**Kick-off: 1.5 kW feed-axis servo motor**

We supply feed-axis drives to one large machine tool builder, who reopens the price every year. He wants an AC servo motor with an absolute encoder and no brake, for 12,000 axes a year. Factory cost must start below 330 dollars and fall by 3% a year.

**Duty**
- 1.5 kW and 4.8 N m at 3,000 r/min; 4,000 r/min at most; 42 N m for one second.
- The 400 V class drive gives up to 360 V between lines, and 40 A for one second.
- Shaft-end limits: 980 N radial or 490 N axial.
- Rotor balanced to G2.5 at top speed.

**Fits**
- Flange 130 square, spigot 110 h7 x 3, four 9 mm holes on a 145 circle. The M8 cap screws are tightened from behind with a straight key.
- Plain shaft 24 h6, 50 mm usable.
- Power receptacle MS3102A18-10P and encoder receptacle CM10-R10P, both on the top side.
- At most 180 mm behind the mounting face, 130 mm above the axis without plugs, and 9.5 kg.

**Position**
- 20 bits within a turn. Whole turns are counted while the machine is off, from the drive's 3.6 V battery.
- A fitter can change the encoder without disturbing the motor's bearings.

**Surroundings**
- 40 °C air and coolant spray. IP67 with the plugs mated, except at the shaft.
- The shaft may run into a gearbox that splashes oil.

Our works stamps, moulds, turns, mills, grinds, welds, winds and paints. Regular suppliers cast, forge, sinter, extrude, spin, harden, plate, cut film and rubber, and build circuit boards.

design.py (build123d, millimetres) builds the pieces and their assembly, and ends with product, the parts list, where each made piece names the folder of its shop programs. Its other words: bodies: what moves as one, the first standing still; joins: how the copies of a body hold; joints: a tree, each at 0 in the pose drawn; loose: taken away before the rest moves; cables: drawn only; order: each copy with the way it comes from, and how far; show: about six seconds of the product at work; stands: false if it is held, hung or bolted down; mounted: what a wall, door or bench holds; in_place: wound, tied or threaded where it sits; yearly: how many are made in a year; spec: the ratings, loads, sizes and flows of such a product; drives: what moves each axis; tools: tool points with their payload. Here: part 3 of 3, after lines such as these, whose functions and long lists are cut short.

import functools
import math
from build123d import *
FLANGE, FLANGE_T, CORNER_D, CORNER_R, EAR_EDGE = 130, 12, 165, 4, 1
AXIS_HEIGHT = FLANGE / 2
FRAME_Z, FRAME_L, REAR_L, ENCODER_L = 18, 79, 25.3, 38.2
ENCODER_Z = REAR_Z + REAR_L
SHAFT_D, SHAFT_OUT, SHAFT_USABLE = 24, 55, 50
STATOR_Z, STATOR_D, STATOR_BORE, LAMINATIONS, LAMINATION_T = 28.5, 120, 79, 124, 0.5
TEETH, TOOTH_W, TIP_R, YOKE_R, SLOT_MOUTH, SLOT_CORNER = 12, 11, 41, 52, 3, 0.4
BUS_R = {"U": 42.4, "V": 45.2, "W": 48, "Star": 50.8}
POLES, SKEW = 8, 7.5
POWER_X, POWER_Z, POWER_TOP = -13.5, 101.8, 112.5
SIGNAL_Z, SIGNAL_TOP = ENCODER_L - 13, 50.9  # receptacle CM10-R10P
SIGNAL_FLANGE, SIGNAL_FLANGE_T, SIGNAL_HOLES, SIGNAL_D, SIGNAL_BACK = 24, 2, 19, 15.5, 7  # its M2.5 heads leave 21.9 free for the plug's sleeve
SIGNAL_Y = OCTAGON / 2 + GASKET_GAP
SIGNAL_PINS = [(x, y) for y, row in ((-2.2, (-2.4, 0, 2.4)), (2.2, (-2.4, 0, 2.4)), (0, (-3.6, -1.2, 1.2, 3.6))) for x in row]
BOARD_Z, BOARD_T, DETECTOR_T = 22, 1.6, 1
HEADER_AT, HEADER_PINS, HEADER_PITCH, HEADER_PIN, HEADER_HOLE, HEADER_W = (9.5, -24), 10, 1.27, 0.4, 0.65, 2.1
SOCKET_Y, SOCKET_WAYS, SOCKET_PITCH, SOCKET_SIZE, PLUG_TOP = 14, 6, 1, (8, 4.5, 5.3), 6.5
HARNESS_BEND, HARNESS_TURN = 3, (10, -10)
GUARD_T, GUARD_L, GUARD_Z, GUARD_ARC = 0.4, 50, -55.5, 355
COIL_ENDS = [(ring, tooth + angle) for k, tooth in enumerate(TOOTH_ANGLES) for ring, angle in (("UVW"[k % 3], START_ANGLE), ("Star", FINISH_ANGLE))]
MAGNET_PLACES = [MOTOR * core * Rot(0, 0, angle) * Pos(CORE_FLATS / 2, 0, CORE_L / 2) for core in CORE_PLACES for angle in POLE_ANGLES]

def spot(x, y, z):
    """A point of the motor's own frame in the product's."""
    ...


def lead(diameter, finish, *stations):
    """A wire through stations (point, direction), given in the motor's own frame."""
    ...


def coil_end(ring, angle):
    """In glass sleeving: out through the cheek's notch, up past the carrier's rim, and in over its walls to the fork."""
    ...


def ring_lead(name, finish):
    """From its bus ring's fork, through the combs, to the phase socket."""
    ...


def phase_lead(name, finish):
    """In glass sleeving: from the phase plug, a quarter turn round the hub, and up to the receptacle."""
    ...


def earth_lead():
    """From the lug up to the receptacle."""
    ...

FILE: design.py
def signal_wire(k, finish):
    """From way k of the harness plug, in a flat loop under the cover, to its pin in the encoder receptacle."""
    x, top = (k - (SOCKET_WAYS - 1) / 2) * SOCKET_PITCH, ENCODER_Z + BOARD_Z + BOARD_T + PLUG_TOP
    pin_x, pin_z = sorted(SIGNAL_PINS[3:7] + SIGNAL_PINS[8:], reverse=True)[k]
    (turn_x, turn_y), level = HARNESS_TURN, top + HARNESS_BEND
    back = 2 * turn_x - x
    return lead(0.8, finish, ((x, SOCKET_Y, top), (0, 0, 1)), ((x, SOCKET_Y - HARNESS_BEND, level), (0, -1, 0)), ((x, turn_y, level), (0, -1, 0)),
                ((turn_x, turn_y - turn_x + x, level), (1, 0, 0)), ((back, turn_y, level), (0, 1, 0)), ((back, 0, level), (0, 1, 0)),
                ((pin_x, SIGNAL_Y - SIGNAL_BACK - 2.5, ENCODER_Z + SIGNAL_Z + pin_z), (0, 0.95, -0.3)))


def copies(name, count, first=1):
    return [f"{name}-{k}" for k in range(first, first + count)]


def made(name, material, finish, **more):
    return {name: {"folder": name.lower().replace(" ", "_"), "material": material, "finish": finish, **more}}


def bought(name, what, **more):
    return {name: {"bought": what, **more}}


def put(names, way, travel):
    return {"put": [names] if isinstance(names, str) else names, "from": way, "travel": travel}


FRONT, REAR, ABOVE, BELOW = [0, -1, 0], [0, 1, 0], [0, 0, 1], [0, 0, -1]
BLACK, DIE_CAST, COIL_FORMER = "black paint", "aluminium A380", "PBT-GF30 V0"
STACKED, INSULATORS, COILS = copies("Lamination", LAMINATIONS), copies("Tooth insulator", 2 * TEETH), copies("Coil", TEETH)
BARRIERS, MAGNETS, BUS_RINGS = copies("Phase barrier", TEETH), copies("Magnet", 2 * POLES), [f"{ring} ring-1" for ring in BUS_R]
LINERS, WEIGHTS, HEADER_CONTACTS = copies("Slot liner", 2 * TEETH), copies("Balance weight", 4), copies("Header pin", HEADER_PINS)
PHASES = {"U": "red plastic", "V": "white plastic", "W": "black plastic"}

product = {
    "name": "AC servo motor, 1.5 kW, 130 mm flange",
    "yearly": 12000,
    "pieces": {
        **made("Front bracket", DIE_CAST, "aluminium"),  # black on its edges, bright only on the masked face and spigot
        **made("Seal plate", DIE_CAST, "#8e9092 paint"),
        **made("Frame", "aluminium 6063-T6", BLACK),
        **made("Rear bracket", DIE_CAST, BLACK),
        **made("Front sleeve", "mild steel S235", "steel"),
        **made("Rear sleeve", "mild steel S235", "steel"),
        **made("Connector block", DIE_CAST, BLACK),
        **made("Block gasket", "rubber NBR", "black rubber"),
        **made("Lamination", "electrical steel M400-50A", "steel"),  # EN 10106 strip, bought with weldable insulation EC-5 on both faces
        **made("Tooth insulator", COIL_FORMER, "#e6e0cf plastic"),
        **made("Slot liner", "PET", "white plastic"),
        **made("Phase barrier", "PET", "white plastic"),
        **made("Ring carrier", COIL_FORMER, "#e6e0cf plastic"),
        **made("Star ring", "copper", "tin"),
        **made("U ring", "copper", "tin"),
        **made("V ring", "copper", "tin"),
        **made("W ring", "copper", "tin"),
        **made("Shaft", "steel C45", "steel"),
        **made("Rotor core", "structural steel S355", "steel"),
        **made("Coupling disc", "PPSU", "white plastic"),  # keeps its grip on a shaft that runs at over 100 C
        **made("Encoder base", DIE_CAST, BLACK),
        **made("Encoder spindle", "stainless steel 303", "stainless steel"),
        **made("Emitter holder", COIL_FORMER, "black plastic"),
        **made("Main board", "FR4", "green"),
        **made("Detector board", "FR4", "green"),
        **made("Encoder cover", DIE_CAST, BLACK),
        **made("Warning label", "PET", "#e8d63a plastic"),
        **made("Rating label", "PET", "white plastic"),
        **made("Shaft guard", "PET", "clear", flexible=True),
        **bought("Coil", "enamelled copper wire 0.55, class F, 160 turns", material="copper", finish="copper", grams=62),
        **bought("Magnet", "NdFeB motor magnet N38SH 24 x 30.8 x 4.7, crowned", material="NdFeB", finish="nickel", grams=20.5),
        **bought("Magnet band", "glass fibre banding tape 0.3, resin filled", material="glass fibre", finish="#b9a66a plastic", grams=9),
        **bought("Rotor key", "parallel key DIN 6885 A 10 x 8 x 40", material="steel C45", finish="steel", grams=24),
        **bought("Balance weight", "epoxy balancing putty, 155 C", material="epoxy", finish="#3d6fb4 plastic", grams=0.6),
        **bought("Stator pin", "ISO2338 5x8", finish=BLACK),
        **bought("Bearing shim", "ground shim ring 50 x 62 x 0.5, graded from 0.3 to 0.7 in steps of 0.02", material="spring steel", finish="steel", grams=4.1),
        **bought("Front bearing outer ring", "ball bearing 6206-2RS 30 x 62 x 16", material="bearing steel 100Cr6", finish="steel", grams=105),
        **bought("Front bearing inner ring", "ball bearing 6206-2RS 30 x 62 x 16", material="bearing steel 100Cr6", finish="steel", grams=95),
        **bought("Rear bearing outer ring", "ball bearing 6204-2RS 20 x 47 x 14", material="bearing steel 100Cr6", finish="steel", grams=57),
        **bought("Rear bearing inner ring", "ball bearing 6204-2RS 20 x 47 x 14", material="bearing steel 100Cr6", finish="steel", grams=49),
        **bought("Spindle bearing outer ring", "BEARING 688"),  # a matched pair, preloaded when their faces meet
        **bought("Spindle bearing inner ring", "BEARING 688"),
        **bought("Shaft retaining ring", "circlip DIN 471 30 x 1.5", material="spring steel", finish="blackened steel", grams=3.3, flexible=True),
        **bought("Spindle retaining ring", "DIN6799 6", finish="blackened steel"),
        **bought("Wave washer", "wave spring for a 47 bore, 39.2 x 46.4 x 0.46, free height 3.8", material="spring steel", finish="blackened steel", grams=1.8, flexible=True),
        **bought("Oil seal", "radial shaft seal DIN 3760 A 30 x 45 x 7", material="rubber NBR", finish="black rubber", grams=8),
        **bought("Seal garter", "radial shaft seal DIN 3760 A 30 x 45 x 7", material="stainless steel 304", finish="steel", grams=0.8),
        **bought("Plate O-ring", "ORING 61.5x2.5", material="rubber NBR"),
        **bought("Front O-ring", "ORING 116x1.5", material="rubber NBR"),
        **bought("Rear O-ring", "ORING 117x1.5", material="rubber NBR"),
        **bought("Base O-ring", "ORING 75x1.5", material="rubber NBR"),
        **bought("Cover O-ring", "ORING 72x1.5", material="rubber NBR"),
        # Every screw has a locking patch on its thread
        **bought("Front screw", "ISO4762 M5x20", finish="blackened steel"),
        **bought("Rear screw", "ISO4762 M5x35", finish="blackened steel"),
        **bought("Washer", "ISO7089 M5", finish="blackened steel"),
        **bought("Plate screw", "ISO4762 M4x10", finish="blackened steel"),
        **bought("Base screw", "ISO4762 M4x14", finish="blackened steel"),
        **bought("Earth screw", "ISO4762 M4x8"),
        **bought("Earth washer", "serrated lock washer DIN 6798 A 4.3", material="spring steel", finish="zinc steel", grams=0.15),
        **bought("Block screw", "ISO4762 M3x10", finish="blackened steel"),
        **bought("Block washer", "split lock washer DIN 7980 for M3", material="spring steel", finish="blackened steel", grams=0.1),
        **bought("Cover screw", "ISO7045 M3x10"),
        **bought("Signal screw", "ISO7045 M2.5x8"),
        **bought("Board screw", "ISO7045 M2.5x16"),
        **bought("Detector screw", "ISO7045 M2x4"),
        **bought("Earth lug", "ring terminal M4, 1.25 mm2", material="copper", finish="tin", grams=0.8),
        **bought("Phase socket", "keyed socket with two pegs, 3 crimp contacts, pitch 3, 600 V, 12.5 A continuous, 125 C", material="PA6-GF30 V0", finish="black plastic", grams=1.1),
        **bought("Phase plug", "keyed latching plug, 3 crimp contacts, pitch 3, 600 V, 12.5 A continuous, 125 C", material="PA6-GF30 V0", finish="black plastic", grams=0.9),

        **bought("Power receptacle", "box receptacle MS3102A18-10P, 4 pins, 500 V 23 A", material="aluminium", finish=BLACK, grams=30),
        **bought("Power gasket", "flange gasket for shell size 18, 1 thick", material="rubber NBR", finish="black rubber", grams=0.8),
        **bought("Power cap", "push-on dust cap for shell size 18", material="LDPE", finish="#e2323c plastic", grams=2.6),
        **bought("Signal receptacle", "receptacle CM10-R10P, 10 pins, 3 A", material="zinc", finish="nickel", grams=12),
        **bought("Signal gasket", "flange gasket for CM10, 1 thick", material="rubber NBR", finish="black rubber", grams=0.4),
        **bought("Signal cap", "push-on dust cap for CM10", material="LDPE", finish="#e2323c plastic", grams=0.6),
        **bought("Code disc", "chrome on glass code disc 39 x 10 x 1, nonius tracks of 1024, 1023 and 992 lines", material="glass", finish="clear", grams=2.8),
        **bought("Turn magnet", "MAGNET 6x3"),  # a 150 C grade, magnetised across its diameter
        **bought("Emitter", "collimated infrared encoder LED iC-TL85, TO-46 with lens, 850 nm, 20 mA, 125 C", material="glass", finish="clear", grams=0.3),
        **bought("Board header", "board stacking header 1 x 10, pitch 1.27, 4.6 high", material="PA6", finish="black plastic", grams=0.15),
        **bought("Header pin", "board stacking header 1 x 10, pitch 1.27, 4.6 high", material="brass C260", finish="gold", grams=0.01),
        **bought("Board socket", "socket strip 1 x 10, pitch 1.27, 4.4 high, 125 C", material="PA6", finish="black plastic", grams=0.25),
        **bought("Harness socket", "Molex Pico-Clasp 501331-0607 socket, 6 ways, 105 C", material="PA6", finish="white plastic", grams=0.2),
        **bought("Harness plug", "Molex Pico-Clasp 501330-0600 keyed plug, 6 ways, 105 C", material="PBT", finish="white plastic", grams=0.1),
        **bought("Rubber band", "rubber band 7 wide, doubled", material="rubber NR", finish="#b98a55 rubber", grams=1),
    },
    "bodies": {
        "stator": ["Front bracket-1"],
        # The balls turn at cage speed, and the coupling disc also slides on its tangs
        "rotor": ["Shaft-1", *copies("Rotor key", 2), *copies("Rotor core", 2), *MAGNETS, "Magnet band-1", *WEIGHTS, "Front bearing inner ring-1",
                  "Shaft retaining ring-1", "Rear bearing inner ring-1", "Coupling disc-1", "Encoder spindle-1", *copies("Spindle bearing inner ring", 2),
                  "Spindle retaining ring-1", "Code disc-1", "Turn magnet-1"],
        "shaft guard": ["Shaft guard-1", "Rubber band-1"],
        "power cap": ["Power cap-1"],
        "signal cap": ["Signal cap-1"],
    },
    "joins": [
        ["Front sleeve-1", "Front bracket-1", "press"], ["Rear sleeve-1", "Rear bracket-1", "press"],  # each is bored to size after pressing, in the bare bracket
        ["Oil seal-1", "Seal plate-1", "press"],
        *[[a, b, "weld"] for a, b in zip(STACKED, STACKED[1:])],  # laser seams behind the teeth, and along the chain's one open joint
        *[[name, "Frame-1", "press"] for name in STACKED],  # shrunk in; the key pins carry the torque, 360 N each at its peak
        *[[pin, "Frame-1", "press"] for pin in copies("Stator pin", 2)],  # flush, sealed and painted over
        *[[name, STACKED[0] if k < TEETH else STACKED[-1], "glue"] for k, name in enumerate(INSULATORS)],  # varnish, here and below
        *[[coil, INSULATORS[k], "glue"] for k, coil in enumerate(COILS)],
        *[[liner, coil, "glue"] for liner, coil in zip(LINERS, 2 * COILS)],
        *[[barrier, liner, "glue"] for barrier, liner in zip(BARRIERS, LINERS)],
        *[["Ring carrier-1", name, "glue"] for name in INSULATORS[TEETH::3]],
        *[[name, "Ring carrier-1", "glue"] for name in (*BUS_RINGS, "Phase socket-1")],
        ["Phase plug-1", "Phase socket-1", "press"],  # it also latches
        *[[core, "Shaft-1", "press"] for core in copies("Rotor core", 2)],  # shrunk on; the keys carry the torque
        *[[name, f"Rotor core-{k // 2 + 1}", "glue"] for k, name in enumerate(WEIGHTS)],
        *[[name, f"Rotor core-{k // POLES + 1}", "glue"] for k, name in enumerate(MAGNETS)],
        ["Magnet band-1", "Magnet-1", "tie"],  # wound round all sixteen and cured
        ["Front bearing inner ring-1", "Shaft-1", "press"], ["Rear bearing inner ring-1", "Shaft-1", "press"],
        *[[ring, "Encoder spindle-1", "press"] for ring in copies("Spindle bearing inner ring", 2)],
        *[[ring, "Encoder base-1", "glue"] for ring in copies("Spindle bearing outer ring", 2)],
        ["Code disc-1", "Encoder spindle-1", "glue"], ["Turn magnet-1", "Encoder spindle-1", "glue"],
        *[[pin, "Detector board-1", "solder"] for pin in HEADER_CONTACTS],
        *[[name, "Main board-1", "solder"] for name in ("Emitter-1", "Board socket-1", "Harness socket-1")],
        ["Harness plug-1", "Harness socket-1", "press"],  # it also latches
        ["Warning label-1", "Frame-1", "glue"], ["Rating label-1", "Frame-1", "glue"],
        ["Rubber band-1", "Shaft guard-1", "tie"],  # stretched over it
    ],
    "joints": [
        {"name": "shaft", "type": "hinge", "on": "stator", "moves": "rotor", "at": spot(0, 0, 0), "axis": FRONT},
        {"name": "shaft guard", "type": "slide", "on": "rotor", "moves": "shaft guard", "at": spot(0, 0, GUARD_Z), "axis": FRONT,
         "range": [0, 60], "loose": True},
        {"name": "power cap", "type": "slide", "on": "stator", "moves": "power cap", "at": spot(POWER_X, POWER_TOP, POWER_Z), "axis": ABOVE,
         "range": [0, 30], "loose": True},
        {"name": "signal cap", "type": "slide", "on": "stator", "moves": "signal cap", "at": spot(0, SIGNAL_TOP, ENCODER_Z + SIGNAL_Z), "axis": ABOVE,
         "range": [0, 30], "loose": True},
    ],
    "drives": [{"joint": "shaft", "by": ["Coil-1", "Magnet-1"], "rated": 4.8, "peak": 42, "speed": 24000, "brake": False}],
    "tools": [{"on": "Shaft-1", "at": spot(0, 0, -SHAFT_OUT), "payload_kg": 100}],  # no payload, but 980 N across the shaft's end
    # Supplies, all from the drive amplifier in its cabinet, which also limits the current and does the emergency stop:
    #   U V W: 3 x 360 V, 3.6 A rated, 6.7 A at stall, 36 A for a second; 0.54 ohm a phase. Receptacle pins A B C, leads of 1.25 mm2,
    #     phase plug and socket, phase rings, four coils each, star ring
    #   Earth: pin D to the lug on the rear bracket's bare seat
    #   Encoder: 5 V 120 mA, ground, RS-485 pair, 3.6 V battery and shield; six wires to the main board's plug
    #   Emitter and detector board: 5 V from the main board, through their own pins. There is no brake and no fan.
    #   Heat: a thermistor on the main board, which the drive reads with the position and trips on at 100 C; it also trips on current over time
    "cables": [
        *[coil_end(ring, angle) for ring, angle in COIL_ENDS],
        *[run(name, finish) for run in (ring_lead, phase_lead) for name, finish in PHASES.items()], earth_lead(),
        *[signal_wire(k, f"{colour} plastic") for k, colour in enumerate(("red", "black", "blue", "white", "orange", "green"))],
    ],
    "order": [
        {"group": "rotor", "steps": [
            {"put": ["Shaft-1"]}, put("Rotor key-1", [-1, 0, 0], 15), put("Rotor key-2", [1, 0, 0], 15), put("Rotor core-1", REAR, 95), put("Rotor core-2", REAR, 65),
            # A jig centres each magnet on its flat within 0.02 while the glue sets
            *[put(name, list(place.x_axis.direction), 10) for name, place in zip(MAGNETS, MAGNET_PLACES)],
            {"put": ["Magnet band-1"], "in_place": "wound"},
            # Balanced in two planes to ISO 21940 G2.5, 17 g mm: each pair of weights is set round its groove to suit
            put(WEIGHTS[:2], FRONT, 8), put(WEIGHTS[2:], REAR, 8),
            put(["Rear bearing inner ring-1", "Rear bearing outer ring-1"], REAR, 25)]},
        # The stack is opened out at its hinges, insulated and wound. The liners' lips are folded over the coils, and the chain is
        # rolled shut on a mandrel and welded. It is drawn shut throughout
        {"group": "stator", "steps": [
            {"put": STACKED[:1]}, *[put(name, REAR, 5) for name in STACKED[1:]],
            put(INSULATORS[:TEETH], FRONT, 10), put(INSULATORS[TEETH:], REAR, 10), put(LINERS[:TEETH], REAR, 90), put(LINERS[TEETH:], REAR, 90),
            {"put": COILS, "in_place": "wound"}, put(BARRIERS, REAR, 90),
            put("Ring carrier-1", REAR, 10), put(BUS_RINGS, REAR, 12), put("Phase socket-1", REAR, 10)]},
        {"group": "wound frame", "steps": [{"put": ["Frame-1"]}, put("@stator", REAR, 95), put(copies("Stator pin", 2), BELOW, 12)]},
        {"group": "seal plate", "steps": [{"put": ["Seal plate-1"]}, put(["Oil seal-1", "Seal garter-1"], FRONT, 12), put("Plate O-ring-1", REAR, 8)]},
        # Wired on the bench: the receptacle comes with its four leads soldered on, and lug and plug pass through block and window
        {"group": "rear end", "steps": [
            {"put": ["Rear bracket-1"]}, put("Rear sleeve-1", FRONT, 30), put("Wave washer-1", FRONT, 30), put("Rear O-ring-1", FRONT, 10),
            put("Block gasket-1", ABOVE, 5), put("Connector block-1", ABOVE, 10), put(copies("Block washer", 4), ABOVE, 5), put(copies("Block screw", 4), ABOVE, 30),
            put("Power gasket-1", ABOVE, 5), put("Power receptacle-1", ABOVE, 15), put(copies("Block washer", 4, 5), ABOVE, 5), put(copies("Block screw", 4, 5), ABOVE, 30),
            put("Earth lug-1", FRONT, 25), put("Earth washer-1", FRONT, 25), put("Earth screw-1", FRONT, 30)]},
        {"group": "detector", "steps": [{"put": ["Detector board-1"]}, put(["Board header-1", *HEADER_CONTACTS], REAR, 5)]},
        {"group": "main board", "steps": [{"put": ["Main board-1"]}, put(["Emitter-1", "Board socket-1"], FRONT, 6), put("Harness socket-1", REAR, 5)]},
        {"group": "spindle", "steps": [
            {"put": ["Encoder spindle-1"]},
            put(["Spindle bearing outer ring-2", "Spindle bearing inner ring-2"], FRONT, 18),
            put(["Spindle bearing outer ring-1", "Spindle bearing inner ring-1"], FRONT, 12), put("Spindle retaining ring-1", BELOW, 12)]},
        {"group": "encoder", "steps": [
            {"put": ["Encoder base-1"]}, put("@spindle", REAR, 20), put("@detector", REAR, 15), put("Code disc-1", REAR, 12),
            # The detector is trimmed to the turning disc under a bench light, with a test plug on its header, and then screwed tight
            put(copies("Detector screw", 2), REAR, 15), put("Turn magnet-1", REAR, 8), put("Emitter holder-1", REAR, 18),
            put("@main board", REAR, 10), put(copies("Board screw", 4), REAR, 22),
            put("Base O-ring-1", FRONT, 6), put("Cover O-ring-1", REAR, 25)]},
        {"group": "cover", "steps": [
            {"put": ["Encoder cover-1"]}, put("Signal gasket-1", ABOVE, 5), put("Signal receptacle-1", ABOVE, 15), put(copies("Signal screw", 4), ABOVE, 15)]},
        {"put": ["Front bracket-1"]}, put("Front sleeve-1", FRONT, 30), put("Bearing shim-1", FRONT, 30),
        put(["Front bearing outer ring-1", "Front bearing inner ring-1"], FRONT, 30), put("Front O-ring-1", REAR, 10),
        put("@rotor", REAR, 85), put("Shaft retaining ring-1", FRONT, 65),
        put("@seal plate", FRONT, 65), put(copies("Plate screw", 4), FRONT, 70),
        put("@wound frame", REAR, 105), put(copies("Washer", 4), FRONT, 65), put(copies("Front screw", 4), FRONT, 85),
        put("Phase plug-1", ABOVE, 10), put("@rear end", REAR, 40), put(copies("Washer", 4, 5), REAR, 5), put(copies("Rear screw", 4), REAR, 40),
        put("Coupling disc-1", REAR, 15), put("@encoder", REAR, 10), put(copies("Base screw", 4), REAR, 40),
        put("Harness plug-1", REAR, 8), put("@cover", REAR, 35), put(copies("Cover screw", 4), REAR, 40),
        put("Warning label-1", [1, 0, 0], 5), put("Rating label-1", [-1, 0, 0], 5),
        put(["Power cap-1", "Signal cap-1"], ABOVE, 20), put("Shaft guard-1", FRONT, 55), {"put": ["Rubber band-1"], "in_place": "wound"},
    ],
    "show": [
        {"move": {"shaft": 90}, "seconds": 0.8}, {"move": {"shaft": 270}, "seconds": 0.8},
        {"move": {"shaft": 1440}, "seconds": 2.4, "steady": True}, {"move": {"shaft": 0}, "seconds": 2},
    ],
    "stands": False,
    "mounted": ["Front bracket-1"],
    "spec": {
        "grams": 8300,
        "size": [FLANGE, SHAFT_OUT + ENCODER_Z + ENCODER_L, AXIS_HEIGHT + POWER_TOP],
        "mates": [["Front bracket-1", "PCD 145"]],
        "volts": 400, "watts": 1500, "ip": 67,  # IP67 with the plugs mated, and not at the shaft seal
        "loads": [{"on": "Shaft-1", "newtons": 980, "way": [0, 0, -1], "at": spot(0, 0, -SHAFT_OUT)},
                  {"on": "Shaft-1", "newtons": 490, "way": REAR, "at": spot(0, 0, -SHAFT_OUT)},
                  {"joint": "shaft", "newton_metres": 42}],
    },
}
